**Kick-off memo: remote-controlled tracked building-block vehicle**

Our building-block buyers, aged eight and up, want a large set that drives once it is built. We will offer a remote-controlled tracked vehicle with a front plough, a two-seat cab and a rear wing. Buyers put it together by hand and later rebuild it into other things. Plan for 30,000 sets a year.

**What it must do**
- Drive at 0.3 m/s or more on smooth indoor floors and turn on the spot.
- Pass over a 10 mm high object lying between its tracks.
- Push 200 g of loose blocks. The plough's lower edge must come within 5 mm of the floor, lift to at least 10 mm, and stay where it is set.
- Run for half an hour at 6 W from a 7.4 V nominal supply.
- Be switched on and charged as it stands. The battery must come out without taking the vehicle apart.
- Leave room to plug in two more powered accessories.

**Limits**
- 310 mm long, 150 mm wide and 160 mm high, with plough and wing at any setting.
- 700 g ready to drive.
- Electric toy safety to EN 62115, including a track held fast by a child.

**What it must fit**
- Our block system: 8.0 mm grid; 4.9 mm pin holes, counterbored 6.2 mm by 0.8 mm deep; cross axles 4.7 mm across with 1.8 mm ribs; studs 4.8 mm in diameter and 1.7 mm high.
- The range's two-core leads with 2 x 2 stud plugs.
- The existing Bluetooth remote and 5 V micro-USB charging lead.

**Who makes it**
We are a plastics moulder of building blocks. Slides in our moulds run only square to each other, and no tool may make more than 250,000 shots a year. Factory assembly labour is for the electrical units only.

The designer's answer:

**1. What the tracks must pull**

I size the drive at the 700 g limit, a weight of 6.9 N.

- **Pushing.** 200 g of blocks at a friction coefficient of 0.4 needs 0.2 × 9.81 × 0.4 = 0.8 N. On a grippy floor (0.5) the tracks slip at 3.4 N, so pushing never loads the drive beyond that plus its own friction.
- **Turning on the spot.** About 87 mm of each track lies on the floor and the tracks are 96 mm apart. The scrub moment is 0.5 × 6.9 × 87 / 4 = 75 N mm, or 0.8 N per track. That is less than the 1.7 N each track can grip, so it turns.
- **A held track.** The motor stalls, and the current must be cut without help from the child.

**2. Two motors across the hull, at opposite ends**

Each track gets its own motor, so steering needs no extra mechanism. A geared motor is 56 mm long.

- Two motors end to end on one axis need 112 mm between the rails. That adds 56 mm to the width and breaks the 150 mm limit.
- Two motors lengthwise fit side by side if they stand on edge (2 × 23.8 mm), but each then needs a bevel pair, with its thrust taken by plastic holes.

I lay one motor across the front for the left track and one across the rear for the right. Each fits the 56.2 mm between the inner rails and drives its sprocket directly. The wheelbase is 17 modules, 136 mm.

Each motor's nose is pinned to the rails and its tail hangs from an L beam above. Nothing passes under it, and the lowest point between the tracks stays 12 mm off the floor.

**3. Gearing**

The motor is a bought 130-size brushed can, 7,000 rpm at 7.4 V. One planetary stage with sun 9, planets 12 and ring 33 gives 1 + 33/9 = 4.67. The track advances 124 mm per sprocket turn.

| Stages | Free speed | Verdict |
|---|---|---|
| 1 | 3.1 m/s | too fast, with under a quarter of the torque |
| 2 (21.8:1) | 0.66 m/s | chosen |
| 3 | 0.14 m/s | too slow |

At the sprocket the motor gives 0.05 N m running and 0.14 N m stalled. Pushing at the slip limit takes 1.7 N × 20.1 mm = 0.034 N m per track. With the whole weight on one track, that track needs 0.069 N m: more than the running torque, but half of stall.

At stall, each of the three output planet pins carries 140 / (3 × 5.25) = 9 N. The acetal cross axle sees about 17 MPa in torsion (140 × 1.8 / 14.8 mm⁴).

Planets are acetal; suns and ring are PA6, so unlike plastics rub. PA6 swells in damp air, so the ring's rim stops 0.3 mm short of the gear cover and the nose can still snap home.

**4. A track that buyers can rebuild**

A one-piece rubber belt would grip better, but its length is fixed and it suits only one wheelbase. I choose 32 acetal links a side, each with two hooks that clip over the next link's pegs. The hook mouth is 0.3 mm narrower than the 2.0 mm peg.

- **Strength.** Stall pulls 140 / 20.1 = 7 N, or 3.5 N per hook. Bending at the hook's 1.0 × 2.6 mm crown is 3.5 × 1.6 / 0.43 = 13 MPa.
- **Staying on.** Sprocket teeth narrow to 2 mm at the tip and enter a 5.4 mm window, so they find it from 1.7 mm off centre. Climbing onto the tips would take over 7 mm more track; the loop has 1 mm of slack.
- **Height.** The hinge line lies within the plate's thickness, so the hinges pass 0.9 mm under the wheel hangers. The road wheels run on the plate outside the hinges.

An outer arm carries the far end of each drive axle. With the sprocket midway in a 32 mm span, a 7 N pull bends the axle with 56 N mm; overhung, it would be 112 N mm.

**5. Battery at the back of the cab**

The box is 64 × 32 × 31 mm. It would fit in the belly, where 80 mm is free between the drive frames, but the button and charging socket would be buried. I set it across the cab's open back with its lid to the rear. It pushes onto four axle pins and pulls off backwards. The price is a higher centre of gravity.

- Two lithium-polymer cells, 7.4 V and 450 mAh, hold 3.3 Wh. At 6 W that is 33 minutes.
- Four ports: two for the motors, two spare. Each contact blade is caught between lid and board, so the plug does not load the solder.
- Two screws close the cells in.
- A resettable fuse on each motor can holds 0.5 A and trips at 1 A. Running takes 0.4 A and stall 1.05 A. On a warm can the fuse holds less; whether it still carries 0.4 A must be worked out from its derating curve.
- The board must also measure each motor's current and switch the motor off after 2 s above 0.7 A, until the remote's control is let go. This cut-off isn't in the model yet. A track that carries the whole weight takes 0.54 A (0.4 + 0.65 × 0.019 / 0.09), and a stall still takes 0.85 A from an empty pack at 6.0 V (1.05 × 6.0 / 7.4). The motors must get full voltage or none, as a stall at part speed could stay below the limit.

**6. Plough and wing**

With the blade fixed to a plain arm, it would tilt by the arm's full 57° of travel. Two bent arms and two struts form a four-bar linkage that keeps the blade between about 8° and 26° nose down. The lower edge comes down to 3.5 mm and lifts past 15 mm.

One friction pin on each arm axis holds the setting; the other pins run free. Pushing drives the lowered arms onto their stop against the front motor's shell, so friction need not carry that load. The wing turns on one friction pin.

**7. Fits and materials**

Beams, panels, sleeves and connectors are ABS. Pins, axles and the hubs with a pin or axle stub are acetal, which springs and slides. The red lamps are polycarbonate. Friction pins measure 4.94 to 4.98 mm in a 4.9 mm hole; free pins measure 4.7 mm.

**8. Making**

- Beams, frames and spacers: injection moulded, parted in the middle plane, with face holes drafted both ways from a straight waist.
- Pins: split lengthwise through their slits, with two slides meeting in the bore (one slide in the axle pin, whose bore is blind).
- Track links: parted on the hinge line; the hook barbs strip off the core. 64 × 30,000 = 1.92 million a year needs eight cavities.
- Angled connectors (135° and 112.5°): a slide forms the square leg. The slanted leg needs a loose core, because our slides run only square to each other.
- Port contacts: stamped phosphor bronze, nickel plated.
- Board: FR4.
- Bought: motor cans, fuses, grommets, motor leads, cells, pack connectors, switch, screws and foam tape.

**9. Assembly and service**

1. Factory: build the geared motors and the battery box.
2. Join the left rails to the belly frame, pin in both drive units, then press on the right rails.
3. Add axles, sprockets and outer arms. Clip the links round and swing the last one shut.
4. Fit the plough and bumper, then the box posts, floor beams, seats, sills and mudguards.
5. Add the nose, walls, windscreen frame, roof, rear arch and wing.
6. Push the box in from the rear. Each motor lead passes through its drive frame's open window, rises in front of the box and rounds its end to a port.

For service, unplug the leads and pull the box. A track opens at any link.

**10. Check against the brief**

| Target | Verdict |
|---|---|
| 310 × 150 × 160 mm | met: 277 × 136 × 140 at the worst settings |
| 700 g | about 600 g estimated; to be weighed |
| 0.3 m/s | 0.43 m/s at 0.05 N m, on a straight line from free speed to stall; to be tested |
| Turn on the spot | to be tested; the sums allow it |
| 10 mm object | met: 12 mm, with the plough lifted |
| Push 200 g | to be tested; at a friction coefficient of 0.2 a 600 g vehicle still grips 1.2 N |
| Plough edge 5 mm / 10 mm | met: 3.5 mm / over 15 mm |
| Plough stays where set | to be tested, also after wear |
| Half an hour at 6 W, 7.4 V | 33 minutes calculated, if the warm motor fuses carry 0.4 A; to be tested |
| Switch, charge, remove battery | met, with the wing turned up; lowered, it hangs in front of the lid |
| Two more accessories | met for small loads such as lamps: two free ports; the running motors (2 × 0.4 A) and the regulator (up to 0.25 A) leave 0.2 A of the box's 1.25 A fuse |
| Block system, leads, remote, charger | sizes met: 8.0 mm grid, 4.9 mm holes sunk 6.2 × 0.8 mm, 4.7 mm axles with 1.8 mm ribs, 4.8 × 1.7 mm studs, 2 x 2 ports, micro-USB B; remote pairing to be tested |
| EN 62115, held track | open: the board's cut-off must be added; by the sums in section 5 it would cut every stall after 2 s. Then to be tested, above all on a run-down pack and with the cut-off disabled |
| 30,000 a year, 250,000 shots a tool | met by choice of cavities: the black pin, 107 a set, needs the most, 3.21 million / 250,000 = 12.8, so 13 cavities |

Weak spots, of which I accept all but the stall current:

- Acetal tracks grip smooth floors poorly.
- Stall current is only 5 % above the fuse's trip current, so the fuse alone may take up to half a minute. On a run-down pack at 6.5 V the stall current falls to about 0.92 A (1.05 × 6.5 / 7.4), and the fuse may not trip at all. The board's own cut-off, once added, would cover both cases, but should it fail on a run-down pack, nothing else is sure to stop a stalled motor. That calls for a fuse that trips below 0.85 A yet carries 0.4 A when warm, or a second, independent cut-off. No set may go on sale before a held track has passed its test, with that failure included.
- All track bearings are dry plastic holes and will collect hair and dust.
- The road wheels have no springs.
- The charging socket stands 0.7 mm proud of the lid.
- Eight angled connectors a set mean 240,000 loose-core mouldings a year.

design.py (build123d, millimetres) builds the pieces and their assembly, and ends with product, the parts list, where each made piece names the folder of its shop programs. Its other words: bodies: what moves as one, the first standing still; joins: how the copies of a body hold; joints: a tree, each at 0 in the pose drawn; holds_by: the pair that keeps a setting, or hand, or load; stops: copies that meet at the end of a range; loops: pins that close a linkage; couples: gears, screws, belts and cables; rolls: how it runs on the floor; cables: drawn only; order: each copy with the way it comes from, and how far; show: about six seconds of the product at work; along: threaded on before the wire is fixed; yearly: how many are made in a year; spec: the ratings, loads, sizes and flows of such a product; drives: what moves each axis. Part 1 of 3:

FILE: design.py
"""Remote-controlled tracked building-block vehicle with plough, cab and wing. x: to its left, y: to the rear, z: up."""

import math
from contextlib import contextmanager
from dataclasses import dataclass
from functools import cache, partial

from build123d import *


YEARLY = 30000

# The block system's standard faces
M = 8.0  # module
PLAY = 0.1  # each face stands this far inside its module
THICK = M - 2 * PLAY  # a beam along its holes
FACE = THICK / 2
WIDE = 7.4  # a beam across its holes
HOLE_D = 4.9
SINK_D, SINK_DEEP = 6.2, 0.8  # counterbore for a pin's collar or lip
RAIL = THICK - SINK_DEEP  # a rail whose holes open into a pocket
AXLE_D, AXLE_RIB, AXLE_TIP = 4.7, 1.8, 0.6
GRIP = 0.04  # interference of pin shanks, cross axles and studs; the moulds of such a kit are tuned to 0.02 on these faces
STUD_D, STUD_HIGH = 4.8, 1.7
PLATE = 3.2
DRAFT = 0.6
LEAN = math.tan(math.radians(DRAFT))
WAIST = 1.4  # a hole is straight so far each way from its middle
WALL = 1.4
SKIN = 1.0
SCALLOP_D, SCALLOP_WIDE, SCALLOP_DEEP, SCALLOP_DRAFT = 7.0, 5.8, 0.5, 3  # recesses between a beam's holes

# Pins
FRICTION_PIN_D, SHANK_D, FREE_PIN_D = HOLE_D + 2 * GRIP, HOLE_D + GRIP, 4.7  # a slit end springs, so it may be tighter than a shank
PIN_BORE, COLLAR_D, LIP_D, LIP_LONG = 3.0, 6.0, 5.6, 0.85
SLIT_WIDE, SLIT_LONG = 2.0, 6.4

# Connectors and fittings
LEG_D, LEG_END = 7.2, 1.5 * M - PLAY
LEG_FLUTE, SLEEVE_FLUTE = 2.15, 2.4  # corner of each of four flutes, from the axis
TUBE_D, ELBOW_R = 7.6, 9.0
BUSH_WAIST, BUSH_FLANGE = 6.5, 1.3
TOOTH_ROWS = [(1, 3.5, 7.6), (5, 3.5, 7.2), (11, 2.9, 5.6), (16, 1.9, 3.5), (19.5, 1.0, 1.6)]  # along, half width, height
TOOTH_HOLLOW = [(5, 2.2, 5.6), (10, 1.8, 4.4), (15, 0.9, 2.2)]

# Running gear
WHEELBASE, TRACK_LINKS, SPROCKET_TEETH = 17 * M, 32, 10
TRACK_SLACK, HINGE_PLAY = 1.0, 0.2  # slack of a whole track with every hinge pulled tight; it takes over 7 to lift it onto the teeth
PULLED_PITCH = (2 * WHEELBASE + TRACK_SLACK) / (TRACK_LINKS - SPROCKET_TEETH)
LINK_PITCH = PULLED_PITCH - HINGE_PLAY / 2
PITCH_R = PULLED_PITCH / 2 / math.sin(math.pi / SPROCKET_TEETH)
LINK_WIDE, LINK_LONG = 38.0, 11.5
LINK_IN, LINK_OUT, LINK_TOP = -0.3, 1.0, 2.3  # plate's inside, outside and ribs, from the hinge line, which lies in the plate so that the hinges pass under the hangers
LINK_RIB, LINK_RIB_AT, LINK_PAD_D, LINK_VEE = 0.9, 4.0, 4.8, ((9.0, 2.7), (17.0, 0))
BARREL_D, BARREL_WIDE, PEG_D, HINGE_WIDE = 2.6, 9.6, 2.0, 19.6  # the barrel is necked down to a peg for each hook
HOOK_D, HOOK_WIDE, HOOK_DEEP = 4.2, 2.6, 1.3  # two hooks, open to the inside, clip over the next link's pegs
HOOK_BARB, HOOK_LEAD_IN = 0.3, 30  # how much narrower than the peg a hook's mouth is, and its flare
TOOTH_WINDOW = 5.4
SPROCKET_D, RIM_D, RIM_WALL = 42.8, 2 * PITCH_R - BARREL_D, 1.2  # the barrels lie on the rim
SPROCKET_TOOTH = [(RIM_D / 2 - 0.5, 1.9, 5.0), (RIM_D / 2 + 1, 1.9, 4.8), (SPROCKET_D / 2, 0.8, 2.0)]  # radius, thickness, width: tapered both ways to find its window
TOOTH_PHASE = 7.0  # degrees from a barrel to the tooth behind it
DRUM_D, DRUM_WIDE, WEB, RING_DRAFT = 30.6, 14.0, 1.8, 1.2
ROAD_WHEEL_D, ROAD_GROOVE_D = 11.0, 8.8
LOWER_RUN = M - ROAD_WHEEL_D / 2 - PLAY + LINK_IN  # the hinge line under the road wheels, with room for their gate marks, above the grid's zero
GROUND = LOWER_RUN - LINK_TOP  # the floor, likewise

# Panels: outer curves as three points (across, up), outlines as seen from above
ROOF_ARC = [(3, FACE), (12.8, 1.1), (19.7, -6.5)]
ROOF_FOOT = (19.8, -M - FACE)
ROOF_INNER_ARC = [(4.2, FACE - SKIN), (12.2, -0.1), (18.4, -6.9)]
ROOF_EDGE = (2 * M, -M)  # the lower row of holes
ROOF_DIMPLE, SEAT_SLIT = (0.26, 16.0, 0.2), 0.7  # how far along the curve, radius and depth; a slit at the foot of each seat's wall
FAIRING_PLAN = [(-FACE, -PLAY), (-FACE, -35.5), (-1, -35.5), (5, -33), (16, -28), (21, -26), (21, -PLAY)]
FAIRING_CHIN = [(-30, -2.0), (-28, -2.0), (-18, -6.0), (-15.5, -12.0)]  # its lower edge, seen from the side
BLADE_ARC = [(-FACE, 4.0), (3, 4.35), (10.5, 0.6)]
BLADE_PLAN = [(PLAY, -FACE), (38, -FACE), (40, 0), (36, 7), (2, 10.3), (PLAY, 9)]
BLADE_SKIN, BLADE_DIMPLE, BLADE_RELIEF = 1.2, (5.5, 0.2), (2.0, 0.6)
GUARD_ARC = [(3.0, FACE), (12, 0.8), (19.8, -4.6)]
GUARD_PLAN = [(PLAY, 3.2), (24, 3.2), (24, 4.2), (86, 4.2), (86, 5.5), (78, 9.8), (16, 19.7), (PLAY, 19.7)]
GUARD_BOSS = (1.5 * M, 2 * M, -M)
RIB, GUARD_RIB_DEEP, GUARD_RIB_RISE, FAIRING_RIBS, FAIRING_RIB_RISE = 2.0, 9.0, 7, (-2.9, 4.0), 10
SEAT_WIDE, SEAT_BACK, SEAT_TOP, SEAT_BOLSTER = 23.6, 27.7, 38.0, 2.2
SEAT_PAN = (4.2, 6.9)  # underside, at the front and at the back
SEAT_BEND = 8.5
SEAT_EYE = (3 * M, 5 * M)  # head rest, behind and above the mounting holes
FLAP_NOTCH = 2.6

X, Y, Z = Vector(1, 0, 0), Vector(0, 1, 0), Vector(0, 0, 1)
ORIGIN = Vector(0, 0, 0)


def facing(point, way):
    """A place at point whose z axis is way."""
    return Plane(Vector(point), z_dir=way).location


def centred(count):
    """Places of count holes about their middle."""
    return [(n - (count - 1) / 2) * M for n in range(count)]


def turned(profile):
    """A solid of revolution about x from (x, radius) points."""
    with BuildPart() as solid:
        with BuildSketch():
            with BuildLine():
                Polyline(*profile, close=True)
            make_face()
        revolve(axis=Axis.X)
    return solid.part


@cache
def pin_hole(thick=THICK, both=True, reach=PLAY):
    """Cutter for a pin hole along z, counterbored at +z; if both, at -z too, with draft toward its waist."""
    top, floor, r, sink = thick / 2 + reach, thick / 2 - SINK_DEEP, HOLE_D / 2, SINK_D / 2
    if both:
        waist = min(WAIST, floor / 2)
        half = [(top, 0), (top, sink + 0.02), (floor, sink), (floor, r + (floor - waist) * LEAN), (waist, r)]
        profile = half + [(-x, y) for x, y in half[::-1]]
    else:
        profile = [(top, 0), (top, sink), (floor, sink), (floor, r), (-floor - 0.3, r), (-floor - 0.3, 0)]
    return turned(profile).rotate(Axis.Y, -90)


@cache
def cross_rod(start, end, less=0.0):
    """A cross axle's shank along x with chamfered tips; with less, the cutter for its hole."""
    r = (AXLE_D - less) / 2
    with BuildPart() as rod:
        with BuildSketch(Plane.YZ.offset(start)):
            Rectangle(2 * AXLE_D, AXLE_RIB - less)
            Rectangle(AXLE_RIB - less, 2 * AXLE_D)
        extrude(amount=end - start)
        add(turned([(start, 0), (start, r - AXLE_TIP), (start + AXLE_TIP, r), (end - AXLE_TIP, r), (end, r - AXLE_TIP), (end, 0)]), mode=Mode.INTERSECT)
    return rod.part


def cross_hole(start=-FACE - 1, end=FACE + 1):
    return cross_rod(start, end, GRIP)


def cross_section(z, more):
    with BuildSketch(Plane.XY.offset(z)) as cross:
        Rectangle(2 * AXLE_D, AXLE_RIB + more)
        Rectangle(AXLE_RIB + more, 2 * AXLE_D)
        Circle((AXLE_D + more) / 2, mode=Mode.INTERSECT)
    return cross.sketch


@cache
def upright_cross_hole(mouths=(M / 2, -M / 2)):
    """Cutter for an axle hole along z: straight at its waist, with draft from there to each mouth."""
    with BuildPart() as cutter:
        extrude(cross_section(0, -GRIP), amount=WAIST, both=True)
        for mouth in mouths:
            flare = abs(mouth) - WAIST
            extrude(cross_section(mouth, 2 * flare * LEAN - GRIP), amount=flare, dir=(Z * -mouth).normalized(), taper=DRAFT)
    return cutter.part


@cache
def flutes(start, end, corner):
    """Cutter for the four flutes along a sleeve."""
    with BuildPart() as cutter:
        with BuildSketch(Plane.YZ.offset(start)):
            with GridLocations(2 * corner + 2, 2 * corner + 2, 2, 2):
                Rectangle(2, 2)
        extrude(amount=end - start)
    return cutter.part


@cache
def pin_end(length, friction=True):
    """A slit pin end along +x from the middle of its collar. Its lips are ramped both ways and run out toward the slit."""
    lip, tip, bore = length - LIP_LONG, length - PLAY, PIN_BORE / 2
    r = (FREE_PIN_D if not friction else SHANK_D if length > M else FRICTION_PIN_D) / 2
    with BuildPart() as end:
        add(turned([(0, bore), (0, COLLAR_D / 2), (SINK_DEEP, COLLAR_D / 2), (SINK_DEEP, r), (lip, r), (lip + 0.25, LIP_D / 2), (lip + 0.3, LIP_D / 2), (tip, FREE_PIN_D / 2), (tip, bore)]))
        with BuildSketch(Plane.YZ.offset(lip - PLAY)):
            Rectangle(M, M)
            SlotOverall(LIP_D + PLAY, FRICTION_PIN_D + GRIP, mode=Mode.SUBTRACT)
        extrude(amount=2 * LIP_LONG, mode=Mode.SUBTRACT)
        with Locations((length, 0, 0)):
            Box(2 * SLIT_LONG, SLIT_WIDE, M, mode=Mode.SUBTRACT)
    return end.part


@cache
def hub():
    with BuildPart() as boss:
        with BuildSketch():
            Circle(WIDE / 2)
        extrude(amount=FACE, both=True, taper=DRAFT)
    return boss.part


# ---------------------------------------------------------------- beams, frames and flat panels


def beam_holes(long, short=1):
    return [(n * M, 0, 0) for n in range(long)] + [(0, n * M, 0) for n in range(1, short)]


@cache
def make_beam(long, short=1, crosses=(), thick=THICK):
    """A straight beam along x, or an L beam with its short leg along y; crosses: the holes that take an axle."""
    holes = beam_holes(long, short)
    legs = [(count, angle) for count, angle in ((long, 0), (short, 90)) if count > 1]
    with BuildPart() as beam:
        with BuildSketch():
            for count, angle in legs:
                middle = X.rotate(Axis.Z, angle) * ((count - 1) * M / 2)
                SlotCenterPoint(middle, middle * 2, WIDE)
        extrude(amount=thick / 2, both=True, taper=DRAFT)
        for side in () if crosses else (1, -1):
            with BuildSketch(Plane.XY.offset(side * thick / 2)):
                for count, angle in legs:
                    with Locations(Rot(0, 0, angle)):
                        Rectangle((count - 1) * M, SCALLOP_WIDE, align=(Align.MIN, Align.CENTER))
                with Locations(*holes):
                    Circle(SCALLOP_D / 2, mode=Mode.SUBTRACT)
            extrude(amount=SCALLOP_DEEP, dir=Z * -side, taper=SCALLOP_DRAFT, mode=Mode.SUBTRACT)
        with Locations(*[p for n, p in enumerate(holes) if n not in crosses]):
            add(pin_hole(thick), mode=Mode.SUBTRACT)
        for n in crosses:
            with Locations(holes[n]):
                add(upright_cross_hole(), mode=Mode.SUBTRACT)
    return beam.part


@cache
def make_spacer():
    with BuildPart() as spacer:
        add(hub())
        add(pin_hole(), mode=Mode.SUBTRACT)
    return spacer.part


FRAME_FACE_HOLES = [(x * M, y * M, 0) for x in (-3, -1, 1, 3) for y in (-2, 0, 2) if y or abs(x) == 3]
FRAME_EDGE_HOLES = [((x * M, s * 2 * M, 0), Y * s) for x in (-2, 0, 2) for s in (1, -1)] + [((s * 3 * M, y * M, 0), X * s) for y in (-1, 1) for s in (1, -1)]


@cache
def make_frame():
    """An open frame of 5 x 7 modules; its holes alternate between face and edge."""
    long, high = 7 * M - 2 * PLAY, 5 * M - 2 * PLAY
    with BuildPart() as frame:
        with BuildSketch():
            RectangleRounded(long, high, FACE)
        extrude(amount=FACE, both=True, taper=DRAFT)
        for side in (1, -1):
            with BuildSketch(Plane.XY.offset(side * FACE)):
                Rectangle(long - 2 * RAIL, high - 2 * RAIL)
                with Locations(*FRAME_FACE_HOLES):
                    Circle(WIDE / 2, mode=Mode.SUBTRACT)
            extrude(amount=FACE, dir=Z * -side, taper=DRAFT, mode=Mode.SUBTRACT)
        with Locations(*FRAME_FACE_HOLES):
            add(pin_hole(), mode=Mode.SUBTRACT)
        with Locations(*[facing(*hole) for hole in FRAME_EDGE_HOLES]):
            add(pin_hole(both=False), mode=Mode.SUBTRACT)
    return frame.part


def panel_face_holes(long, wide):
    return [(s * (long - 3) * M / 2, t * (wide - 1) * M / 2, 0) for s in (1, -1) for t in (1, -1)]


def panel_edge_holes(long, wide):
    sides = [((x, s * (wide - 1) * M / 2, 0), Y * s) for x in centred(long - 4) for s in (1, -1)]
    return sides + [((s * (long - 1) * M / 2, y, 0), X * s) for y in centred(wide) for s in (1, -1)]


@cache
def make_flat_panel(long, wide):
    """A skin over four rails with pin holes."""
    length, width, relief = long * M - 2 * PLAY, wide * M - 2 * PLAY, 1.3
    with BuildPart() as panel:
        with BuildSketch():
            RectangleRounded(length, width, 0.6)
        extrude(amount=FACE, both=True, taper=DRAFT)
        with BuildSketch(Plane.XY.offset(-FACE)):
            Rectangle(length - 2 * RAIL, width - 2 * RAIL)
            with GridLocations(length - 2 * RAIL - relief, 0, 2, 1):
                Rectangle(relief, width - 2 * SKIN)
            with Locations(*panel_face_holes(long, wide)):
                Circle(SCALLOP_D / 2, mode=Mode.SUBTRACT)
        extrude(amount=THICK - SKIN, taper=DRAFT, mode=Mode.SUBTRACT)
        with BuildSketch(Plane.XY.offset(FACE - SKIN)):
            Rectangle(length - 2 * (RAIL + relief), width - 2 * (RAIL + relief))
        extrude(amount=SKIN - WALL)
        with Locations(*panel_face_holes(long, wide)):
            add(pin_hole(), mode=Mode.SUBTRACT)
        with Locations(*[facing(*hole) for hole in panel_edge_holes(long, wide)]):
            add(pin_hole(both=False), mode=Mode.SUBTRACT)
        with Locations((0, 0, FACE)):
            Box(length - 2 * M - 2, 0.5, 0.4, mode=Mode.SUBTRACT)
    return panel.part


FLAP_HOLES = [((x, 0, 0), -Y) for x in centred(5)] + [((x, 2 * M, 0), Y) for x in centred(3)]


@cache
def make_roof_flap():
    width, tongue, length = 5 * M - 4 * PLAY, 3 * M - 2 * PLAY, 3 * M - 2 * PLAY
    from_rear = (Align.CENTER, Align.MIN)
    with BuildPart() as flap:
        with BuildSketch():
            with Locations((0, -FACE)):
                Rectangle(width, length - FLAP_NOTCH, align=from_rear)
                Rectangle(tongue, length, align=from_rear)
        extrude(amount=FACE, both=True, taper=DRAFT)
        with BuildSketch(Plane.XY.offset(-FACE)):
            with Locations((0, RAIL - FACE)):
                Rectangle(width - 2 * WALL, length - FLAP_NOTCH - RAIL - WALL, align=from_rear)
            with Locations((0, length - FACE - RAIL)):
                Rectangle(tongue, RAIL, align=from_rear, mode=Mode.SUBTRACT)
        extrude(amount=THICK - SKIN, taper=DRAFT, mode=Mode.SUBTRACT)
        with BuildSketch(Plane.XY.offset(FACE - SKIN)):
            with Locations((0, M / 2 + 0.4)):
                Rectangle(width - WALL, 1.5 * M, align=from_rear)
            with Locations((0, 1.5 * M - 0.6)):
                Rectangle(tongue, M, align=from_rear, mode=Mode.SUBTRACT)
        extrude(amount=SKIN - WALL)
        with Locations(*[facing(*hole) for hole in FLAP_HOLES]):
            add(pin_hole(both=False), mode=Mode.SUBTRACT)
    return flap.part


# ---------------------------------------------------------------- curved panels


@cache
def roof_section(start, end, part):
    """The roof's curve run along y: its "outside", the "room" under the skin, or an end "frame"."""
    (ex, ez), r = ROOF_EDGE, WIDE / 2
    with BuildPart() as solid:
        with BuildSketch(Plane.XZ.offset(-start)):
            with BuildLine():
                if part == "room":
                    ThreePointArc(*ROOF_INNER_ARC)
                    Polyline(ROOF_INNER_ARC[2], (ROOF_INNER_ARC[2][0] + 0.1, -2 * M), (-M, -2 * M), (-M, ROOF_INNER_ARC[0][1]), ROOF_INNER_ARC[0])
                else:
                    ThreePointArc(*ROOF_ARC)
                    under = [(ex - r, ROOF_FOOT[1]), (ex - r - 0.3, -FACE), (-FACE + 0.1, -FACE)] if part == "frame" else [(-FACE, ROOF_FOOT[1])]
                    Polyline(ROOF_ARC[2], ROOF_FOOT, *under, (-FACE, FACE), ROOF_ARC[0])
            make_face()
        extrude(amount=end - start, dir=Y)
    return solid.part


CURVED_LONG = 11 * M - 2 * PLAY
CURVED_FACE_HOLES = [(0, n * M, 0) for n in (-3, -1, 1, 3)]
CURVED_SEATS = [(ROOF_EDGE[0], n * M, ROOF_EDGE[1]) for n in (-3, 3)]
CURVED_EDGE_HOLES = [((0, n * M, 0), -X) for n in (-4, -2, 0, 2, 4)]
CURVED_END_HOLES = [((x, s * 5 * M, z), Y * s) for x, z in ((0, 0), ROOF_EDGE) for s in (1, -1)]
CURVED_POCKET = [(4.4, 2.5), (9, 1.5), (13.5, -1.2), (14.5, -2.7), (4.4, -2.7)]


@cache
def make_curved_panel():
    """The roof's shoulder and the plough's tooth beam."""
    half, seat, relief = CURVED_LONG / 2, M + 2 * PLAY, 1.6
    with BuildPart(mode=Mode.PRIVATE) as room:
        with BuildSketch(Plane.XY.offset(-M - FACE - 1)):
            with Locations((RAIL - FACE + 0.1, 0)):
                Rectangle(3 * M, CURVED_LONG - 2 * RAIL + 0.3, align=(Align.MIN, Align.CENTER))
            with GridLocations(0, CURVED_LONG - 2 * RAIL + 0.3 - relief, 1, 2):
                with Locations((-LIP_D / 2 - PLAY, 0)):
                    Rectangle(M, relief, align=(Align.MIN, Align.CENTER))
            with Locations(*CURVED_FACE_HOLES):
                Circle(WIDE / 2, mode=Mode.SUBTRACT)
        extrude(amount=2 * M + 1, taper=DRAFT)
        add(roof_section(-half, half, "room"), mode=Mode.INTERSECT)
        for x, y, z in CURVED_SEATS:
            with BuildSketch(Plane((x, y, FACE))):
                SlotCenterToCenter(2 * M, seat + 2 * SKIN + 0.2, rotation=90)
            extrude(amount=-(M + 1.2), taper=DRAFT, mode=Mode.SUBTRACT)
            with Locations((x, y, z)):
                Cone(FACE - 0.1, FACE, THICK, mode=Mode.SUBTRACT)
    with BuildPart() as panel:
        add(roof_section(-half, half, "frame"))
        add(room.part, mode=Mode.SUBTRACT)
        with BuildPart():
            with BuildSketch(Plane.XY.offset(SKIN - FACE)):
                with Locations(*[point[:2] for point in CURVED_SEATS]):
                    SlotCenterToCenter(2 * M, seat + 2 * SKIN, rotation=90)
            extrude(amount=-SKIN - WALL, taper=DRAFT)
            add(roof_section(-half, half, "outside"), mode=Mode.INTERSECT)
        for x, y, z in CURVED_SEATS:
            with BuildSketch(Plane((x, y, FACE))):
                SlotCenterToCenter(2 * M, seat, rotation=90)
                Rectangle(M, 2 * M + 4, align=(Align.MIN, Align.CENTER))
            extrude(amount=-M, taper=DRAFT, mode=Mode.SUBTRACT)
            with Locations((x - FACE - PLAY / 2, y, z + FACE + SEAT_SLIT)):
                Box(2 * SKIN, 2 * M, M / 2, align=(Align.MAX, Align.CENTER, Align.MAX), mode=Mode.SUBTRACT)
        with BuildSketch(Plane.XZ.offset(half - RAIL), Plane.XZ.offset(-half)):
            Rectangle(M, 2 * M, align=(Align.MAX, Align.CENTER))
            Circle(FACE - 0.02, mode=Mode.SUBTRACT)
            with Locations(ROOF_EDGE):
                Rectangle(M, M, align=(Align.MIN, Align.MAX))
                Circle(FACE - 0.02, mode=Mode.SUBTRACT)
        extrude(amount=RAIL, mode=Mode.SUBTRACT)
        curve, (place, radius, deep) = Edge.make_three_point_arc(*[(x, 0, z) for x, z in ROOF_ARC]), ROOF_DIMPLE
        with Locations(curve @ place + (curve % place).cross(Y) * (radius - deep)):
            Sphere(radius, rotation=(90, 0, 0), mode=Mode.SUBTRACT)
        with BuildSketch(Plane.XZ.offset(half - RAIL + WALL), Plane.XZ.offset(-half)):
            Polygon(*CURVED_POCKET[::-1], align=None)
        extrude(amount=RAIL - WALL, mode=Mode.SUBTRACT)
        with BuildSketch(Plane.XY.offset(-SCALLOP_WIDE / 2)):
            with Locations(*CURVED_FACE_HOLES):
                with Locations((-FACE, 0)):
                    Rectangle(5, M + 1)
                Circle(SCALLOP_D / 2 - PLAY / 2, mode=Mode.SUBTRACT)
        extrude(amount=SCALLOP_WIDE, mode=Mode.SUBTRACT)
        with Locations(*CURVED_FACE_HOLES, *CURVED_SEATS):
            add(pin_hole(), mode=Mode.SUBTRACT)
        with Locations(*[facing(*hole) for hole in CURVED_EDGE_HOLES + CURVED_END_HOLES]):
            add(pin_hole(both=False), mode=Mode.SUBTRACT)
    return panel.part


FAIRING_BOSS = (ROOF_EDGE[0], -1.5 * M, ROOF_EDGE[1])
FAIRING_HOLES = [((x, -M / 2, z), Y) for x, z in ((0, 0), ROOF_EDGE)]


@cache
def make_roof_fairing(hand):
    """The roof's tapered front corner; hand: 1 for the left, -1 for the right."""
    front = FAIRING_PLAN[1][1] - 1
    with BuildPart(mode=Mode.PRIVATE) as block:
        add(roof_section(-M, -PLAY, "frame"))
        split(bisect_by=Plane((0, -PLAY - RAIL + 0.05, FACE), z_dir=Y.rotate(Axis.X, -DRAFT)))
    with BuildPart() as fairing:
        add(roof_section(front, -PLAY, "outside"))
        add(roof_section(front - 1, 1, "room"), mode=Mode.SUBTRACT)
        with BuildSketch(Plane.XY.offset(-2 * M)):
            Polygon(*FAIRING_PLAN, align=None)
        extrude(amount=3 * M, mode=Mode.INTERSECT)
        with BuildSketch(Plane.YZ.offset(ROOF_EDGE[0] - FACE)):
            Polygon(*FAIRING_CHIN, (FAIRING_CHIN[-1][0], -2 * M), (FAIRING_CHIN[0][0], -2 * M), align=None)
        extrude(amount=2 * M, dir=X, mode=Mode.SUBTRACT)
        add(block.part)
        with BuildPart():  # two ribs under its tip
            with BuildSketch(Plane.XY.offset(FACE - 0.7)):
                with Locations(*[(x, 1 - RAIL) for x in FAIRING_RIBS]):
                    Rectangle(RIB - 2 * PLAY, -FAIRING_PLAN[3][1] - RAIL, align=(Align.CENTER, Align.MAX))
            extrude(amount=0.8 - THICK, taper=DRAFT)
            split(bisect_by=Plane((0, -M, -FACE), z_dir=Z.rotate(Axis.X, -FAIRING_RIB_RISE)))
        with BuildSketch(Plane.XZ):
            Polygon(*CURVED_POCKET, align=None)
        extrude(amount=RAIL - WALL, dir=-Y, mode=Mode.SUBTRACT)
        with Locations(FAIRING_BOSS):
            Cone(WIDE / 2 - 0.1, WIDE / 2, THICK)
        with BuildPart():
            with Locations(Vector(FAIRING_BOSS) + Z * (FACE - SKIN)):
                Cone(WIDE / 2 + 0.5, WIDE / 2 + 0.6, M, align=(Align.CENTER, Align.CENTER, Align.MIN))
            add(roof_section(front, -PLAY, "outside"), mode=Mode.INTERSECT)
        with Locations(Vector(FAIRING_BOSS) + Z * FACE):
            Cone(SINK_D / 2 + 0.15, SINK_D / 2 + 0.3, M, align=(Align.CENTER, Align.CENTER, Align.MIN), mode=Mode.SUBTRACT)
        with Locations(FAIRING_BOSS):
            add(pin_hole(), mode=Mode.SUBTRACT)
        with Locations(*[facing(*hole) for hole in FAIRING_HOLES]):
            add(pin_hole(both=False), mode=Mode.SUBTRACT)
        if hand < 0:
            mirror(about=Plane.YZ, mode=Mode.REPLACE)
    return fairing.part


def under_arc(arc, drop=0.0):
    """All that lies under an arc in y and z, lowered by drop and run along x."""
    points = [(y, z - drop) for y, z in arc]
    with BuildPart() as solid:
        with BuildSketch(Plane.YZ.offset(-M)):
            with BuildLine():
                ThreePointArc(*points)
                Polyline(points[2], (points[2][0], -3 * M), (points[0][0], -3 * M), points[0])
            make_face()
        extrude(amount=13 * M, dir=X)
    return solid.part


def arched_skin(arc, plan, thick):
    with BuildPart() as skin:
        with BuildSketch(Plane.XY.offset(-2 * M)):
            Polygon(*plan, align=None)
        extrude(amount=3 * M, dir=Z)
        add(under_arc(arc), mode=Mode.INTERSECT)
        add(under_arc(arc, thick), mode=Mode.SUBTRACT)
    return skin.part


BLADE_HOLES = [((n * M, 0, 0), -Y) for n in (1.5, 2.5)]


@cache
def make_blade(hand):
    """The small fairing of the plough's sides and of the wing: an axle hole in its root, two pin holes in its edge."""
    with BuildPart() as blade:
        add(arched_skin(BLADE_ARC, BLADE_PLAN, BLADE_SKIN))
        with BuildSketch(Plane.XY.offset(BLADE_ARC[0][1] - 0.3)):
            with Locations((PLAY, -FACE)):
                Rectangle(3 * M - 2 * PLAY, RAIL, align=Align.MIN)
        extrude(amount=-WIDE, taper=DRAFT)
        add(cross_hole(-1, M - PLAY), mode=Mode.SUBTRACT)
        with Locations(*[facing(*hole) for hole in BLADE_HOLES]):
            add(pin_hole(both=False), mode=Mode.SUBTRACT)
        with Locations((1.5 * M, 0, BLADE_ARC[1][1] + BLADE_DIMPLE[0] - BLADE_DIMPLE[1])):
            Sphere(BLADE_DIMPLE[0], rotation=(90, 0, 0), mode=Mode.SUBTRACT)
        with BuildSketch(Plane.YZ.offset(M)):
            (edge, top), (wide, deep) = BLADE_ARC[0], BLADE_RELIEF
            Polygon((edge, top - deep), (edge + 2 * wide, top + 3 * deep), (edge, top + 3 * deep), align=None)
        extrude(amount=2 * M, mode=Mode.SUBTRACT)
        if hand < 0:
            mirror(about=Plane.XZ, mode=Mode.REPLACE)
    return blade.part


GUARD_HOLES = [(n * M, 0, 0) for n in (0.5, 1.5, 2.5)]


@cache
def make_mudguard(hand):
    """The long fairing over a track: three holes under the sill, and a boss for the hoop."""
    with BuildPart() as guard:
        add(arched_skin(GUARD_ARC, GUARD_PLAN, WALL))
        with BuildSketch(Plane.XY.offset(FACE)):
            with Locations((PLAY, -WIDE / 2)):
                Rectangle(3 * M - 2 * PLAY, WIDE, align=Align.MIN)
        extrude(amount=-THICK, taper=DRAFT)
        with BuildPart():  # a rib under the tail
            (root, inside), (tip, _) = GUARD_PLAN[2:4]
            with BuildSketch(Plane.XY.offset(FACE - WALL)):
                Polygon((root - M, inside - 0.9), (root - PLAY, inside - 0.9), (root - PLAY, inside), (tip - 2, inside), (tip - 2, inside + RIB), (root - M, inside + RIB), align=None)
            extrude(amount=-GUARD_RIB_DEEP, dir=Z, taper=DRAFT)
            split(bisect_by=Plane((root, 0, FACE - WALL - GUARD_RIB_DEEP), z_dir=Z.rotate(Axis.Y, -GUARD_RIB_RISE)))
        with BuildPart():
            with Locations(Vector(GUARD_BOSS) + Z * (FACE - SKIN)):
                Cone(TUBE_D / 2 + 1.2, TUBE_D / 2 + 1.3, M, align=(Align.CENTER, Align.CENTER, Align.MIN))
            with BuildSketch(Plane.XY.offset(GUARD_ARC[2][1])):
                with Locations((PLAY, GUARD_PLAN[-1][1])):
                    Rectangle(GUARD_BOSS[0], WALL, align=(Align.MIN, Align.MAX))
            extrude(amount=-3)
            add(under_arc(GUARD_ARC), mode=Mode.INTERSECT)
        with Locations(GUARD_BOSS):
            Cone(WIDE / 2 - 0.1, WIDE / 2, THICK)
        with Locations(Vector(GUARD_BOSS) + Z * FACE):
            Cone(TUBE_D / 2 + 0.15, TUBE_D / 2 + 0.3, M, align=(Align.CENTER, Align.CENTER, Align.MIN), mode=Mode.SUBTRACT)
        with Locations(*GUARD_HOLES, GUARD_BOSS):
            add(pin_hole(), mode=Mode.SUBTRACT)
        if hand < 0:
            mirror(about=Plane.XZ, mode=Mode.REPLACE)
    return guard.part


def seat_profile(x, inward):
    """All that lies above and in front of the seat's underside, moved inward; y is up and z forward."""
    with BuildSketch(Plane.YZ.offset(x)) as profile:
        corner = (SEAT_PAN[1] + inward, inward - SEAT_BACK)
        Polygon((SEAT_PAN[0] + inward, WIDE / 2), corner, (SEAT_TOP, corner[1]), (SEAT_TOP, WIDE / 2), align=None)
        fillet(profile.vertices().sort_by_distance(corner)[0], SEAT_BEND - inward)
    return profile.sketch


SEAT_HOLES = [((s * M, 0, 0), X * s) for s in (1, -1)]


@cache
def make_seat():
    half, r, (eye_back, eye_up) = SEAT_WIDE / 2, WIDE / 2, SEAT_EYE
    with BuildPart() as seat:
        extrude(seat_profile(-half, 0), amount=SEAT_WIDE, dir=X)
        extrude(seat_profile(-half, WALL + SEAT_BOLSTER), amount=SEAT_WIDE, dir=X, mode=Mode.SUBTRACT)
        rows = [(-half + 1, WALL + SEAT_BOLSTER + 0.1), (-half + 2.2, WALL), (half - 2.2, WALL), (half - 1, WALL + SEAT_BOLSTER + 0.1)]
        loft([seat_profile(*row) for row in rows], ruled=True, mode=Mode.SUBTRACT)
        with BuildPart():  # mounting eyes
            with BuildSketch(Plane.YZ):
                Circle(r)
                Rectangle(SEAT_PAN[0] + 1, WIDE, align=(Align.MIN, Align.CENTER))
            extrude(amount=half, both=True)
            for side in (1, -1):
                with BuildSketch(Plane.XY.offset(side * M / 2)):
                    Rectangle(2 * (half - RAIL + 1.5 * PLAY), 2 * M)
                extrude(amount=M / 2, dir=Z * -side, taper=DRAFT, mode=Mode.SUBTRACT)
        with BuildPart():
            with BuildSketch(Plane.YZ):
                with Locations((eye_up, -eye_back)):
                    Circle(r)
                    Polygon((-r, 0), (-r - 0.1, eye_back - SEAT_BACK), (0, eye_back - SEAT_BACK), (0, 0), align=None)
            extrude(amount=M, both=True)
            with BuildSketch(Plane((0, eye_up, -eye_back))):
                Rectangle(THICK, 2 * M)
            extrude(amount=M, both=True, taper=DRAFT, mode=Mode.INTERSECT)
        with Locations(facing((0, eye_up, -eye_back), X)):
            Cylinder(HOLE_D / 2, SEAT_WIDE, mode=Mode.SUBTRACT)
        with Locations(*[facing(*hole) for hole in SEAT_HOLES]):
            add(pin_hole(both=False), mode=Mode.SUBTRACT)
    return seat.part


# ---------------------------------------------------------------- pins, axles and connectors


@cache
def make_pin(second=M, friction=True):
    """A pin along x: one module at -x of its collar, second at +x."""
    with BuildPart() as pin:
        add(pin_end(second, friction))
        add(pin_end(M, friction), rotation=(0, 0, 180))
    return pin.part


@cache
def make_short_pin():
    """A pin at -x; the half module at +x is too short to spring, so it is a plain shank."""
    tip, r, bore = M / 2 - PLAY, SHANK_D / 2, PIN_BORE / 2
    with BuildPart() as pin:
        add(pin_end(M), rotation=(0, 0, 180))
        add(turned([(0, bore), (0, COLLAR_D / 2), (SINK_DEEP, COLLAR_D / 2), (SINK_DEEP, r), (tip - 0.4, r), (tip, r - 0.2), (tip, bore)]))
    return pin.part


@cache
def make_axle_pin():
    """A pin at +x and a cross axle at -x."""
    with BuildPart() as pin:
        add(pin_end(M))
        add(turned([(0, 0), (0, COLLAR_D / 2), (SINK_DEEP, COLLAR_D / 2), (SINK_DEEP, 0)]))
        add(cross_rod(-M + 2 * PLAY, SINK_DEEP))
    return pin.part


@cache
def make_stud_pin():
    """A pin at +x and a stud at -x."""
    with BuildPart() as pin:
        add(pin_end(M))
        add(turned([(0, PIN_BORE / 2), (0, (STUD_D + GRIP) / 2), (0.2 - STUD_HIGH, (STUD_D + GRIP) / 2), (-STUD_HIGH, STUD_D / 2 - 0.2), (-STUD_HIGH, PIN_BORE / 2)]))
    return pin.part


@cache
def make_axle(long, stop=False):
    """A cross axle about the origin along x; a stop is a head at -x that lies in a counterbore."""
    half = long * M / 2 - 2 * PLAY
    with BuildPart() as axle:
        add(cross_rod(-half, half))
        if stop:
            add(turned([(-half - PLAY, 0), (-half - PLAY, COLLAR_D / 2), (-half + AXLE_TIP + 0.05, COLLAR_D / 2), (-half + AXLE_TIP + 0.05, 0)]))
    return axle.part


@cache
def make_bush():
    r, waist, step = WIDE / 2, BUSH_WAIST / 2, FACE - BUSH_FLANGE
    with BuildPart() as bush:
        add(turned([(-FACE, 0), (-FACE, r), (-step, r), (-step + 0.3, waist), (step - 0.3, waist), (step, r), (FACE, r), (FACE, 0)]))
        add(cross_hole(), mode=Mode.SUBTRACT)
    return bush.part


@cache
def make_sleeve(long, ribbed=False):
    half = long * M / 2 - PLAY
    with BuildPart() as sleeve:
        Cylinder(WIDE / 2, 2 * half, rotation=(0, 90, 0))
        add(flutes(-half + long, half - long, SLEEVE_FLUTE), mode=Mode.SUBTRACT)
        for x in (-4.5, -1.5, 1.5, 4.5) if ribbed else ():
            add(turned([(x - 0.8, WIDE / 2 + 0.1), (x - 0.4, BUSH_WAIST / 2), (x + 0.4, BUSH_WAIST / 2), (x + 0.8, WIDE / 2 + 0.1)]), mode=Mode.SUBTRACT)
        add(cross_hole(-half - 1, half + 1), mode=Mode.SUBTRACT)
    return sleeve.part


@cache
def connector_leg():
    with BuildPart() as leg:
        with BuildSketch(Plane.YZ):
            Circle(LEG_D / 2)
        extrude(amount=LEG_END)
        add(flutes(M / 2 + 0.5, LEG_END, LEG_FLUTE), mode=Mode.SUBTRACT)
        add(cross_hole(M / 2 + PLAY, LEG_END + 1), mode=Mode.SUBTRACT)
    return leg.part


@cache
def make_connector(*angles, cross=False):
    """A hub with a pin hole or an axle hole along z, and an axle sleeve at each angle."""
    with BuildPart() as connector:
        add(hub())
        for angle in angles:
            add(connector_leg(), rotation=(0, 0, angle))
        add(upright_cross_hole() if cross else pin_hole(), mode=Mode.SUBTRACT)
        with Locations((0, 0, FACE), (0, 0, -FACE)):
            Cylinder(SINK_D / 2, 2 * SINK_DEEP, mode=Mode.SUBTRACT)
    return connector.part


@cache
def make_hub(stub, cross=False):
    """A hub with a pin hole or an axle hole along z, and a "pin" or an "axle" along x."""
    with BuildPart() as part:
        add(hub())
        with BuildSketch(Plane.YZ):
            Circle(COLLAR_D / 2 if stub == "pin" else LEG_D / 2)
        extrude(amount=M / 2 if stub == "pin" else FACE)
        if stub == "pin":
            with Locations((M / 2, 0, 0)):
                add(pin_end(M))
        else:
            add(cross_rod(HOLE_D / 2, LEG_END - PLAY))
        add(upright_cross_hole() if cross else pin_hole(), mode=Mode.SUBTRACT)
    return part.part


@cache
def make_elbow():
    """A round corner at the origin, with axle holes toward +x and +y."""
    with BuildPart() as elbow:
        with BuildLine():
            FilletPolyline((LEG_END, 0), (0, 0), (0, LEG_END), radius=ELBOW_R)
        with BuildSketch(Plane.YZ.offset(LEG_END)):
            Circle(TUBE_D / 2)
        sweep()
        for angle in (0, 90):
            add(cross_hole(M / 2 + PLAY, LEG_END + 1), rotation=(0, 0, angle), mode=Mode.SUBTRACT)
    return elbow.part


def tooth_loft(rows, base):
    with BuildPart() as body:
        for along, half, high in rows:
            with BuildSketch(Plane.XZ.offset(-along)):
                with BuildLine():
                    Bezier((-half, base), (-0.9 * half, -FACE + high * 4 / 3), (0.9 * half, -FACE + high * 4 / 3), (half, base))
                    Line((half, base), (-half, base))
                make_face()
        loft()
    return body.part


@cache
def make_tooth():
    with BuildPart() as tooth:
        Cone(WIDE / 2 + 0.05, WIDE / 2 - 0.05, THICK, rotation=(0, 0, -90))
        add(tooth_loft(TOOTH_ROWS, -FACE))
        with BuildPart(mode=Mode.SUBTRACT):
            add(tooth_loft(TOOTH_HOLLOW, -FACE - 0.3))
            split(bisect_by=Plane((0, TOOTH_HOLLOW[0][0] + PLAY, -FACE), z_dir=Y.rotate(Axis.X, -2)))
        add(upright_cross_hole(), mode=Mode.SUBTRACT)
    return tooth.part


@cache
def make_plate(studs):
    """A plate or a smooth tile of 1 x 3 on z = 0."""
    on_floor = (Align.CENTER, Align.CENTER, Align.MIN)
    with BuildPart() as plate:
        with BuildSketch():
            Rectangle(3 * M - 2 * PLAY, THICK)
        extrude(amount=PLATE, taper=DRAFT)
        chamfer(plate.edges().group_by(Axis.Z)[-1], 0.3)
        with BuildSketch():
            Rectangle(2 * M + STUD_D - GRIP, STUD_D - GRIP)
            with GridLocations(M, 0, 2, 1):
                Circle((M - STUD_D) / 2, mode=Mode.SUBTRACT)
        extrude(amount=STUD_HIGH + 0.2, mode=Mode.SUBTRACT)
        if studs:
            with Locations(*[(x, 0, PLATE) for x in centred(3)]):
                Cylinder((STUD_D + GRIP) / 2, STUD_HIGH, align=on_floor)
            chamfer(plate.edges().group_by(Axis.Z)[-1], 0.2)
    return plate.part


@cache
def make_round_lamp():
    on_floor = (Align.CENTER, Align.CENTER, Align.MIN)
    with BuildPart() as lamp:
        Cone(FACE, FACE - 0.05, PLATE, align=on_floor)
        fillet(lamp.edges().sort_by(Axis.Z)[-1], 0.8)
        Cylinder(STUD_D / 2, STUD_HIGH + 0.2, align=on_floor, mode=Mode.SUBTRACT)
    return lamp.part


# ---------------------------------------------------------------- running gear


@cache
def make_road_wheel():
    r, groove = ROAD_WHEEL_D / 2, ROAD_GROOVE_D / 2
    half = [(0.5, groove), (1.5, r), (FACE - 0.3, r), (FACE, r - 0.3), (FACE, r - 0.9), (FACE - 0.5, r - 1.0), (FACE - 0.5, r - 1.6), (FACE, r - 1.7), (FACE, 0)]
    with BuildPart() as wheel:
        add(turned([(-x, y) for x, y in half[::-1]] + half))
        with Locations(facing(ORIGIN, X)):
            add(pin_hole(), mode=Mode.SUBTRACT)
    return wheel.part


@cache
def make_sprocket():
    """A drum with a toothed middle disc; a barrel lies on +x."""
    rim, drum = RIM_D / 2, DRUM_D / 2
    with BuildPart(mode=Mode.PRIVATE) as tooth:
        for radius, thick, wide in SPROCKET_TOOTH:
            with BuildSketch(Plane.YZ.offset(radius)):
                Rectangle(thick, wide)
        loft(ruled=True)
    with BuildPart() as sprocket:
        Cylinder(rim - RIM_WALL / 2, WEB)
        for radius, wall, wide in ((rim, RIM_WALL, THICK), (drum, WALL, DRUM_WIDE)):
            lean = wide / 2 * math.tan(math.radians(RING_DRAFT))
            ring = [(0, radius), (wide / 2, radius - lean), (wide / 2, radius - wall), (0, radius - wall - lean)]
            add(turned(ring + [(-x, y) for x, y in ring[2:0:-1]]), rotation=(0, 90, 0))
        with PolarLocations(0, SPROCKET_TEETH, start_angle=-TOOTH_PHASE):
            add(tooth.part)
        add(hub())
        with BuildSketch():
            with PolarLocations(drum / 2, 6):
                Rectangle(drum - 2, 1.2)
        extrude(amount=FACE - 0.2, both=True)
        with PolarLocations(M + 1.5, 6, start_angle=30):
            Cylinder(HOLE_D / 2, THICK, mode=Mode.SUBTRACT)
        add(upright_cross_hole(), mode=Mode.SUBTRACT)
    return sprocket.part


HINGE_AT, HOOK_AT, EYE_D = LINK_PITCH / 2, BARREL_WIDE / 2 + HINGE_PLAY, PEG_D + HINGE_PLAY


@cache
def link_plan():
    """The plate's outline: a tongue to its barrel, notches for its neighbours' barrel and hooks, and a window for a tooth."""
    ahead = (Align.CENTER, Align.MAX)
    with BuildSketch() as plan:
        Rectangle(LINK_WIDE, LINK_LONG)
        with Locations((0, HINGE_AT)):
            Rectangle(BARREL_WIDE, BARREL_D, align=ahead)
            with GridLocations(2 * HOOK_AT + HOOK_WIDE, 0, 2, 1):
                Rectangle(HOOK_WIDE + 2 * HINGE_PLAY, HOOK_D + 2 * HINGE_PLAY, mode=Mode.SUBTRACT)
        with Locations((0, -HINGE_AT)):
            Rectangle(HINGE_WIDE + 2 * HINGE_PLAY, BARREL_D + 3 * HINGE_PLAY, mode=Mode.SUBTRACT)
        with Locations((0, -LINK_PAD_D / 2 - PLAY)):
            Rectangle(TOOTH_WINDOW, HINGE_AT, align=ahead, mode=Mode.SUBTRACT)
    return plan.sketch


@cache
def make_link():
    """x across the track, z outward; the barrel and pegs at +y, the hooks at -y."""
    edge, hooks, mouth = LINK_WIDE / 2, HOOK_AT + HOOK_WIDE, (PEG_D - HOOK_BARB) / 2
    throat = math.sqrt((EYE_D / 2) ** 2 - mouth**2)
    flare = mouth + (HOOK_DEEP - throat) * math.tan(math.radians(HOOK_LEAD_IN))
    with BuildPart() as link:
        with BuildSketch(Plane.XY.offset(LINK_IN)):
            add(link_plan())
        extrude(amount=LINK_OUT - LINK_IN)
        with BuildSketch(Plane.XY.offset(LINK_OUT)):
            with GridLocations(0, 2 * LINK_RIB_AT, 1, 2):
                Rectangle(LINK_WIDE, LINK_RIB)
            with Locations((0, LINK_RIB_AT)):
                Rectangle(2 * (hooks + HINGE_PLAY), LINK_RIB, mode=Mode.SUBTRACT)
                Rectangle(BARREL_WIDE, LINK_RIB)
            with Locations((0, -LINK_RIB_AT)):
                Rectangle(2 * HOOK_AT, LINK_RIB, mode=Mode.SUBTRACT)
            Circle(LINK_PAD_D / 2)
            for s in (1, -1):
                root, tip = [Vector(s * x, y) for x, y in LINK_VEE]
                with Locations((s * M, 0)):
                    Circle(HOLE_D / 2 + LINK_RIB)
                with Locations((s * (edge + abs(tip.X) - 1) / 2, 0)):
                    Rectangle(edge - abs(tip.X) + 1, LINK_RIB)
                for t in (1, -1):
                    start = Vector(root.X, t * root.Y)
                    SlotCenterPoint((start + tip) / 2, tip, LINK_RIB - PLAY)
        extrude(amount=LINK_TOP - LINK_OUT)
        with BuildSketch(Plane.XZ):
            for s in (1, -1):
                Polygon(*[(s * x, z) for x, z in ((edge, LINK_OUT), (edge, LINK_TOP), (edge - LINK_TOP + LINK_OUT, LINK_TOP))][::s], align=None)
        extrude(amount=LINK_LONG, both=True, mode=Mode.SUBTRACT)
        with Locations((0, HINGE_AT, 0)):
            neck = [(BARREL_WIDE / 2, BARREL_D / 2), (BARREL_WIDE / 2, PEG_D / 2), (hooks + HINGE_PLAY, PEG_D / 2), (hooks + HINGE_PLAY, BARREL_D / 2), (HINGE_WIDE / 2, BARREL_D / 2), (HINGE_WIDE / 2, 0)]
            add(turned([(-x, r) for x, r in neck[::-1]] + neck))
        for mode in (Mode.ADD, Mode.SUBTRACT):
            with BuildSketch(Plane.YZ.offset(HOOK_AT), Plane.YZ.offset(-hooks)):
                with Locations((-HINGE_AT, 0)):
                    if mode == Mode.ADD:
                        Circle(HOOK_D / 2)
                        split(bisect_by=Plane.XZ.offset(HOOK_DEEP), keep=Keep.BOTTOM)
                    else:
                        Circle(EYE_D / 2)
                        Polygon((-flare, -HOOK_DEEP), (flare, -HOOK_DEEP), (mouth, -throat), (-mouth, -throat), align=None)
            extrude(amount=HOOK_WIDE, dir=X, mode=mode)
        with GridLocations(2 * M, 0, 2, 1):
            Cylinder(HOLE_D / 2, M, mode=Mode.SUBTRACT)
    return link.part


# ---------------------------------------------------------------- L motor: z along its axis, the output at +z

MOTOR_END = 3.5 * M - PLAY
MOTOR_WALL_AT = MOTOR_END - RAIL  # outside of the front and rear walls
MOTOR_WALL = 1.2
SHELL_WIDE, SHELL_HIGH, SHELL_FLATS = 31.0, 3 * M - 2 * PLAY, (17.0, 10.0)
SEAM, FLANGE = 7.4, 1.6  # where nose and shell meet
SHOULDER_D, SHOULDER_LONG = 35.0, 6.5  # the nose's cone, from the seam
LABEL_RECESS, LABEL_AT = (10.0, 12.0, 0.3), -3.0
NOSE_BORE, NOSE_IN, COVER_THICK = 21.8, 19.5, 1.0
GEARS_END = NOSE_IN - COVER_THICK
RING_PLAY = 0.3  # the ring gear swells in damp air, so its rim ends short of the cover; its keys locate it
TAB_WIDE, TAB_LONG, TAB_THICK, TAB_BARB, TAB_FLANK = 2.0, 8.0, 1.1, 0.5, 13.9
TAB_PITCH = 5.0  # two tabs and windows on each side
TAB_WINDOW, TAB_WINDOW_AT = 2.5, SEAM - TAB_LONG + 1.2
TAB_PLAY = 0.2  # room between a barb and its window's edge
CAN_D, CAN_FLATS, CAN_LONG, CAN_SHAFT_D = 20.0, 15.0, 25.0, 2.0  # 130-size motor
CAN_BOSS, CAN_TAIL, SHAFT_FLAT = (6.0, 1.6), (10.0, 2.0), 0.5  # the flat lies so far from the axis
LEAD_AT, LEAD_THICK, GROMMET_HOLE, GROMMET_D, GROMMET_LIP = 10.7, 1.2, 4.2, 5.8, 1.0
FUSE_D, FUSE_THICK, FUSE_AT = 6.4, 2.4, -6.0
GEAR_MODULE, PRESSURE_ANGLE, BACKLASH = 0.5, 25, 0.12
SUN_TEETH, PLANET_TEETH, RING_TEETH, PLANETS = 9, 12, 33, 3
STAGE_RATIO = 1 + RING_TEETH / SUN_TEETH
ORBIT = GEAR_MODULE * (SUN_TEETH + PLANET_TEETH) / 2
PLANET_WIDE, PLANET_PIN, GEAR_PLAY = 3.0, 2.2, 0.2
STAGE_1 = SEAM + FLANGE + GEAR_PLAY
CARRIER_THICK, CARRIER_D = 1.2, 15.4
STAGE_2 = STAGE_1 + PLANET_WIDE + CARRIER_THICK + 2 * GEAR_PLAY
OUTPUT_D = 7.2
KEY_WIDE, KEY_OUT, KEY_LONG = 3.0, 12.0, 4.0
NOSE_HOLES = [(x, y, 3 * M) for x, y in ((M, 0), (-M, 0), (0, M), (0, -M))]
ON_FLOOR = (Align.CENTER, Align.CENTER, Align.MIN)


def lug_holes(end):
    return [((s * M, t * M, end * 3 * M), Y * t) for s in (1, -1) for t in (1, -1)]


@cache
def gear_outline(teeth, tip=0.9, root=1.15, thinner=BACKLASH / 2):
    """Involute teeth, one of them on +x; tip and root in modules."""
    pitch, angle = GEAR_MODULE * teeth / 2, math.radians(PRESSURE_ANGLE)
    base, inner, outer = pitch * math.cos(angle), pitch - root * GEAR_MODULE, pitch + tip * GEAR_MODULE

    def flank(radius, side, tooth):
        roll = math.acos(min(base / radius, 1))
        half = math.pi / 2 / teeth - thinner / 2 / pitch + math.tan(angle) - angle - math.tan(roll) + roll
        turn = 2 * math.pi * tooth / teeth + side * half
        return (radius * math.cos(turn), radius * math.sin(turn))

    radii = (inner, pitch, outer)
    with BuildSketch() as outline:
        with BuildLine():
            for n in range(teeth):
                ThreePointArc(*[flank(r, -1, n) for r in radii])
                Line(flank(outer, -1, n), flank(outer, 1, n))
                ThreePointArc(*[flank(r, 1, n) for r in radii[::-1]])
                Line(flank(inner, 1, n), flank(inner, -1, n + 1))
        make_face()
    return outline.sketch


def octagon(z, less=0.0):
    w, h, (a, b) = SHELL_WIDE / 2 - less, SHELL_HIGH / 2 - less, [f / 2 - 0.4 * less for f in SHELL_FLATS]
    with BuildSketch(Plane.XY.offset(z)) as outline:
        Polygon((w, -b), (w, b), (a, h), (-a, h), (-w, b), (-w, -b), (-a, -h), (a, -h), align=None)
    return outline.sketch


def motor_lugs(end):
    """Four split lugs with upright pin holes, on the front (1) or rear (-1) wall."""
    r = WIDE / 2 + 0.1
    with BuildPart() as lugs:
        with BuildSketch(Plane.XZ.offset(M - FACE + SINK_DEEP), Plane.XZ.offset(-M - FACE)):
            with Locations((M, end * 3 * M), (-M, end * 3 * M)):
                Circle(r)
                Polygon(*[(r, 0), (-r, 0), (-r - 0.05, -end * M / 2), (r + 0.05, -end * M / 2)][::end], align=None)
        extrude(amount=RAIL)
        with BuildSketch(Plane.XY.offset(end * (MOTOR_END + 1))):
            Rectangle(4 * M, 2 * (M - FACE + SINK_DEEP + PLAY))
        extrude(amount=M + 1, dir=Z * -end, taper=DRAFT, mode=Mode.SUBTRACT)
    return lugs.part

@cache
def make_motor_nose():
    with BuildPart() as nose:
        extrude(octagon(SEAM), amount=SHOULDER_LONG, taper=DRAFT)
        with Locations((0, 0, SEAM)):
            Cone(SHOULDER_D / 2, SHELL_HIGH / 2 - 0.4, SHOULDER_LONG, align=ON_FLOOR, mode=Mode.INTERSECT)
        with BuildSketch(Plane.XY.offset(SEAM)):
            Circle(SHELL_HIGH / 2 + 0.18)
        extrude(amount=MOTOR_WALL_AT - SEAM, taper=DRAFT)
        with BuildSketch(Plane.XY.offset(MOTOR_WALL_AT)):
            Circle(OUTPUT_D / 2 + 1.8)
            with Locations(*[hole[:2] for hole in NOSE_HOLES]):
                Circle(FACE - 0.01)
        extrude(amount=RAIL, taper=DRAFT)
        add(motor_lugs(1))
        with BuildSketch(Plane.XY.offset(MOTOR_WALL_AT - 0.9)):
            with GridLocations(WIDE + 1, 2 * M + SINK_DEEP, 2, 2):
                Rectangle(2.4, RAIL - 2)
        extrude(amount=4.5, taper=DRAFT)
        with BuildPart():
            with BuildSketch(Plane.XZ.offset(TAB_PITCH / 2), Plane.XZ.offset(-TAB_PITCH / 2)):
                for s in (1, -1):
                    tip, catch = SEAM - TAB_LONG, TAB_WINDOW_AT + TAB_WINDOW / 2 - TAB_PLAY
                    points = [(TAB_FLANK - TAB_THICK - 0.1, SEAM), (TAB_FLANK - TAB_THICK, tip), (TAB_FLANK - 0.3, tip), (TAB_FLANK + 0.2 + TAB_BARB, catch - 0.4), (TAB_FLANK + 0.2 + TAB_BARB, catch), (TAB_FLANK, catch), (TAB_FLANK, SEAM)]
                    Polygon(*[(s * x, z) for x, z in points][::s], align=None)
            extrude(amount=TAB_WIDE / 2, both=True)
            with BuildSketch(Plane.XY.offset(SEAM)):
                with GridLocations(0, TAB_PITCH, 1, 2):
                    Rectangle(SHELL_WIDE, TAB_WIDE)
            extrude(amount=-TAB_LONG, taper=DRAFT, mode=Mode.INTERSECT)
        with Locations((0, 0, SEAM)):
            Cone(NOSE_BORE / 2 + 0.12, NOSE_BORE / 2, NOSE_IN - SEAM, align=ON_FLOOR, mode=Mode.SUBTRACT)
        with BuildSketch(Plane.XY.offset(SEAM)):
            Rectangle(2 * (KEY_OUT + 0.15), KEY_WIDE + 0.2)
        extrude(amount=KEY_LONG + 0.1, taper=DRAFT, mode=Mode.SUBTRACT)
        with Locations((0, 0, NOSE_IN)):
            Cone(OUTPUT_D / 2 + PLAY + 0.01, OUTPUT_D / 2 + 0.02, MOTOR_END - NOSE_IN, align=ON_FLOOR, mode=Mode.SUBTRACT)
            with Locations(*[hole[:2] for hole in NOSE_HOLES]):
                Cylinder(LIP_D / 2 + 0.05, MOTOR_WALL_AT - NOSE_IN, align=ON_FLOOR, mode=Mode.SUBTRACT)
        with Locations(*NOSE_HOLES):
            Cone(HOLE_D / 2 - 0.04, HOLE_D / 2 + 0.04, THICK - SINK_DEEP, mode=Mode.SUBTRACT)
            with Locations((0, 0, FACE)):
                Cone(SINK_D / 2, SINK_D / 2 + 0.04, 2 * SINK_DEEP, mode=Mode.SUBTRACT)
        with Locations(*[facing(*hole) for hole in lug_holes(1)]):
            add(pin_hole(both=False), mode=Mode.SUBTRACT)
    return nose.part


@cache
def make_motor_shell():
    floor = MOTOR_WALL - MOTOR_WALL_AT
    with BuildPart() as shell:
        extrude(octagon(SEAM), amount=-SEAM - MOTOR_WALL_AT, taper=DRAFT)
        extrude(octagon(SEAM, WALL), amount=floor - SEAM, taper=DRAFT, mode=Mode.SUBTRACT)
        with BuildSketch(Plane.XY.offset(floor)):  # ribs on the can's flats
            with GridLocations(M, CAN_FLATS + 3.5, 2, 2):
                Rectangle(1.3, 3.4)
        extrude(amount=12, taper=DRAFT)
        add(motor_lugs(-1))
        with Locations(*[facing(*hole) for hole in lug_holes(-1)]):
            add(pin_hole(both=False), mode=Mode.SUBTRACT)
        with Locations((0, 0, TAB_WINDOW_AT)):
            with GridLocations(2 * (TAB_FLANK + 1), TAB_PITCH, 2, 2):
                Box(3, TAB_WIDE + 0.4, TAB_WINDOW, mode=Mode.SUBTRACT)
        with Locations((0, SHELL_HIGH / 2 + (LABEL_AT - SEAM) * LEAN, LABEL_AT)):
            Box(LABEL_RECESS[0], 2 * LABEL_RECESS[2], LABEL_RECESS[1], mode=Mode.SUBTRACT)
        with Locations((LEAD_AT, 0, floor)):
            Cylinder(GROMMET_HOLE / 2, 4, mode=Mode.SUBTRACT)
    return shell.part


@cache
def make_grommet():
    """Grips the lead's two cores in the motor's rear wall; z = 0 in the middle of the wall."""
    with BuildPart() as grommet:
        half = [(MOTOR_WALL / 2, GROMMET_HOLE / 2), (MOTOR_WALL / 2, GROMMET_D / 2), (MOTOR_WALL / 2 + GROMMET_LIP, GROMMET_HOLE / 2), (MOTOR_WALL / 2 + GROMMET_LIP, 0)]
        add(turned([(-x, y) for x, y in half[::-1]] + half), rotation=(0, 90, 0))
        with BuildSketch():
            SlotCenterToCenter(LEAD_THICK + PLAY, LEAD_THICK, rotation=90)
        extrude(amount=M, both=True, mode=Mode.SUBTRACT)
    return grommet.part


@cache
def make_ring_gear():
    teeth_top, top = STAGE_2 + PLANET_WIDE, GEARS_END - RING_PLAY
    with BuildPart() as ring:
        with Locations((0, 0, SEAM)):
            Cone(NOSE_BORE / 2 + 0.06, NOSE_BORE / 2 - 0.05, top - SEAM, align=ON_FLOOR)
        with BuildSketch(Plane.XY.offset(SEAM)):
            Rectangle(2 * KEY_OUT, KEY_WIDE)
        extrude(amount=KEY_LONG, taper=DRAFT)
        with BuildSketch(Plane.XY.offset(SEAM + FLANGE)):
            add(gear_outline(RING_TEETH, 1.15, 0.8, -BACKLASH / 2), rotation=180 / RING_TEETH)
        extrude(amount=teeth_top - SEAM - FLANGE, mode=Mode.SUBTRACT)
        with Locations((0, 0, teeth_top)):
            Cone(NOSE_BORE / 2 - 1.6, NOSE_BORE / 2 - 1.4, top - teeth_top, align=ON_FLOOR, mode=Mode.SUBTRACT)
        Cylinder(CAN_BOSS[0] / 2 + 0.05, 4 * M, mode=Mode.SUBTRACT)
    return ring.part


@cache
def make_gear_cover():
    """Shuts the greased gear train off from the nose's pin holes, and takes the output carrier's thrust."""
    with BuildPart() as cover:
        with BuildSketch(Plane.XY.offset(GEARS_END)):
            Circle(NOSE_BORE / 2 - PLAY / 2)
            Circle(OUTPUT_D / 2 + PLAY, mode=Mode.SUBTRACT)
        extrude(amount=COVER_THICK)
    return cover.part


@cache
def make_gear(teeth, bore, flat=False):
    with BuildPart() as gear:
        extrude(gear_outline(teeth), amount=PLANET_WIDE, dir=Z)
        with BuildSketch():
            Circle(bore / 2)
            if flat:
                split(bisect_by=Plane.YZ.offset(SHAFT_FLAT - GRIP / 2), keep=Keep.BOTTOM)
        extrude(amount=PLANET_WIDE, mode=Mode.SUBTRACT)
    return gear.part


@cache
def make_carrier(output):
    """Three planet pins under a disc; above it the second sun, or the output socket."""
    pins = STAGE_2 if output else STAGE_1
    disc = pins + PLANET_WIDE + GEAR_PLAY
    top = GEARS_END - GEAR_PLAY if output else disc + CARRIER_THICK
    with BuildPart() as carrier:
        with Locations((0, 0, disc)):
            Cylinder(CARRIER_D / 2, top - disc, align=ON_FLOOR)
        with BuildSketch(Plane.XY.offset(pins)):
            with PolarLocations(ORBIT, PLANETS):
                Circle(PLANET_PIN / 2)
        extrude(amount=disc - pins)
        if output:
            with Locations((0, 0, top)):
                Cone(OUTPUT_D / 2, OUTPUT_D / 2 - 0.08, MOTOR_END - top, align=ON_FLOOR)
            add(cross_hole(2.5 * M + PLAY, MOTOR_END + 1), rotation=(0, -90, 0), mode=Mode.SUBTRACT)
        else:
            with BuildSketch(Plane.XY.offset(top)):
                add(gear_outline(SUN_TEETH))
            extrude(amount=PLANET_WIDE + GEAR_PLAY, dir=Z)
    return carrier.part


@cache
def make_can():
    with BuildPart() as can:
        with BuildSketch(Plane.XY.offset(SEAM)):
            Circle(CAN_D / 2)
            Rectangle(CAN_D, CAN_FLATS, mode=Mode.INTERSECT)
        extrude(amount=-CAN_LONG)
        with Locations((0, 0, SEAM)):
            Cylinder(CAN_BOSS[0] / 2, CAN_BOSS[1], align=ON_FLOOR)
        with Locations((0, 0, SEAM - CAN_LONG - CAN_TAIL[1])):
            Cylinder(CAN_TAIL[0] / 2, CAN_TAIL[1], align=ON_FLOOR)
        with Locations((0, 0, SEAM - CAN_LONG)):
            Cylinder(CAN_SHAFT_D / 2 + 0.03, 4 * M, align=ON_FLOOR, mode=Mode.SUBTRACT)
    return can.part
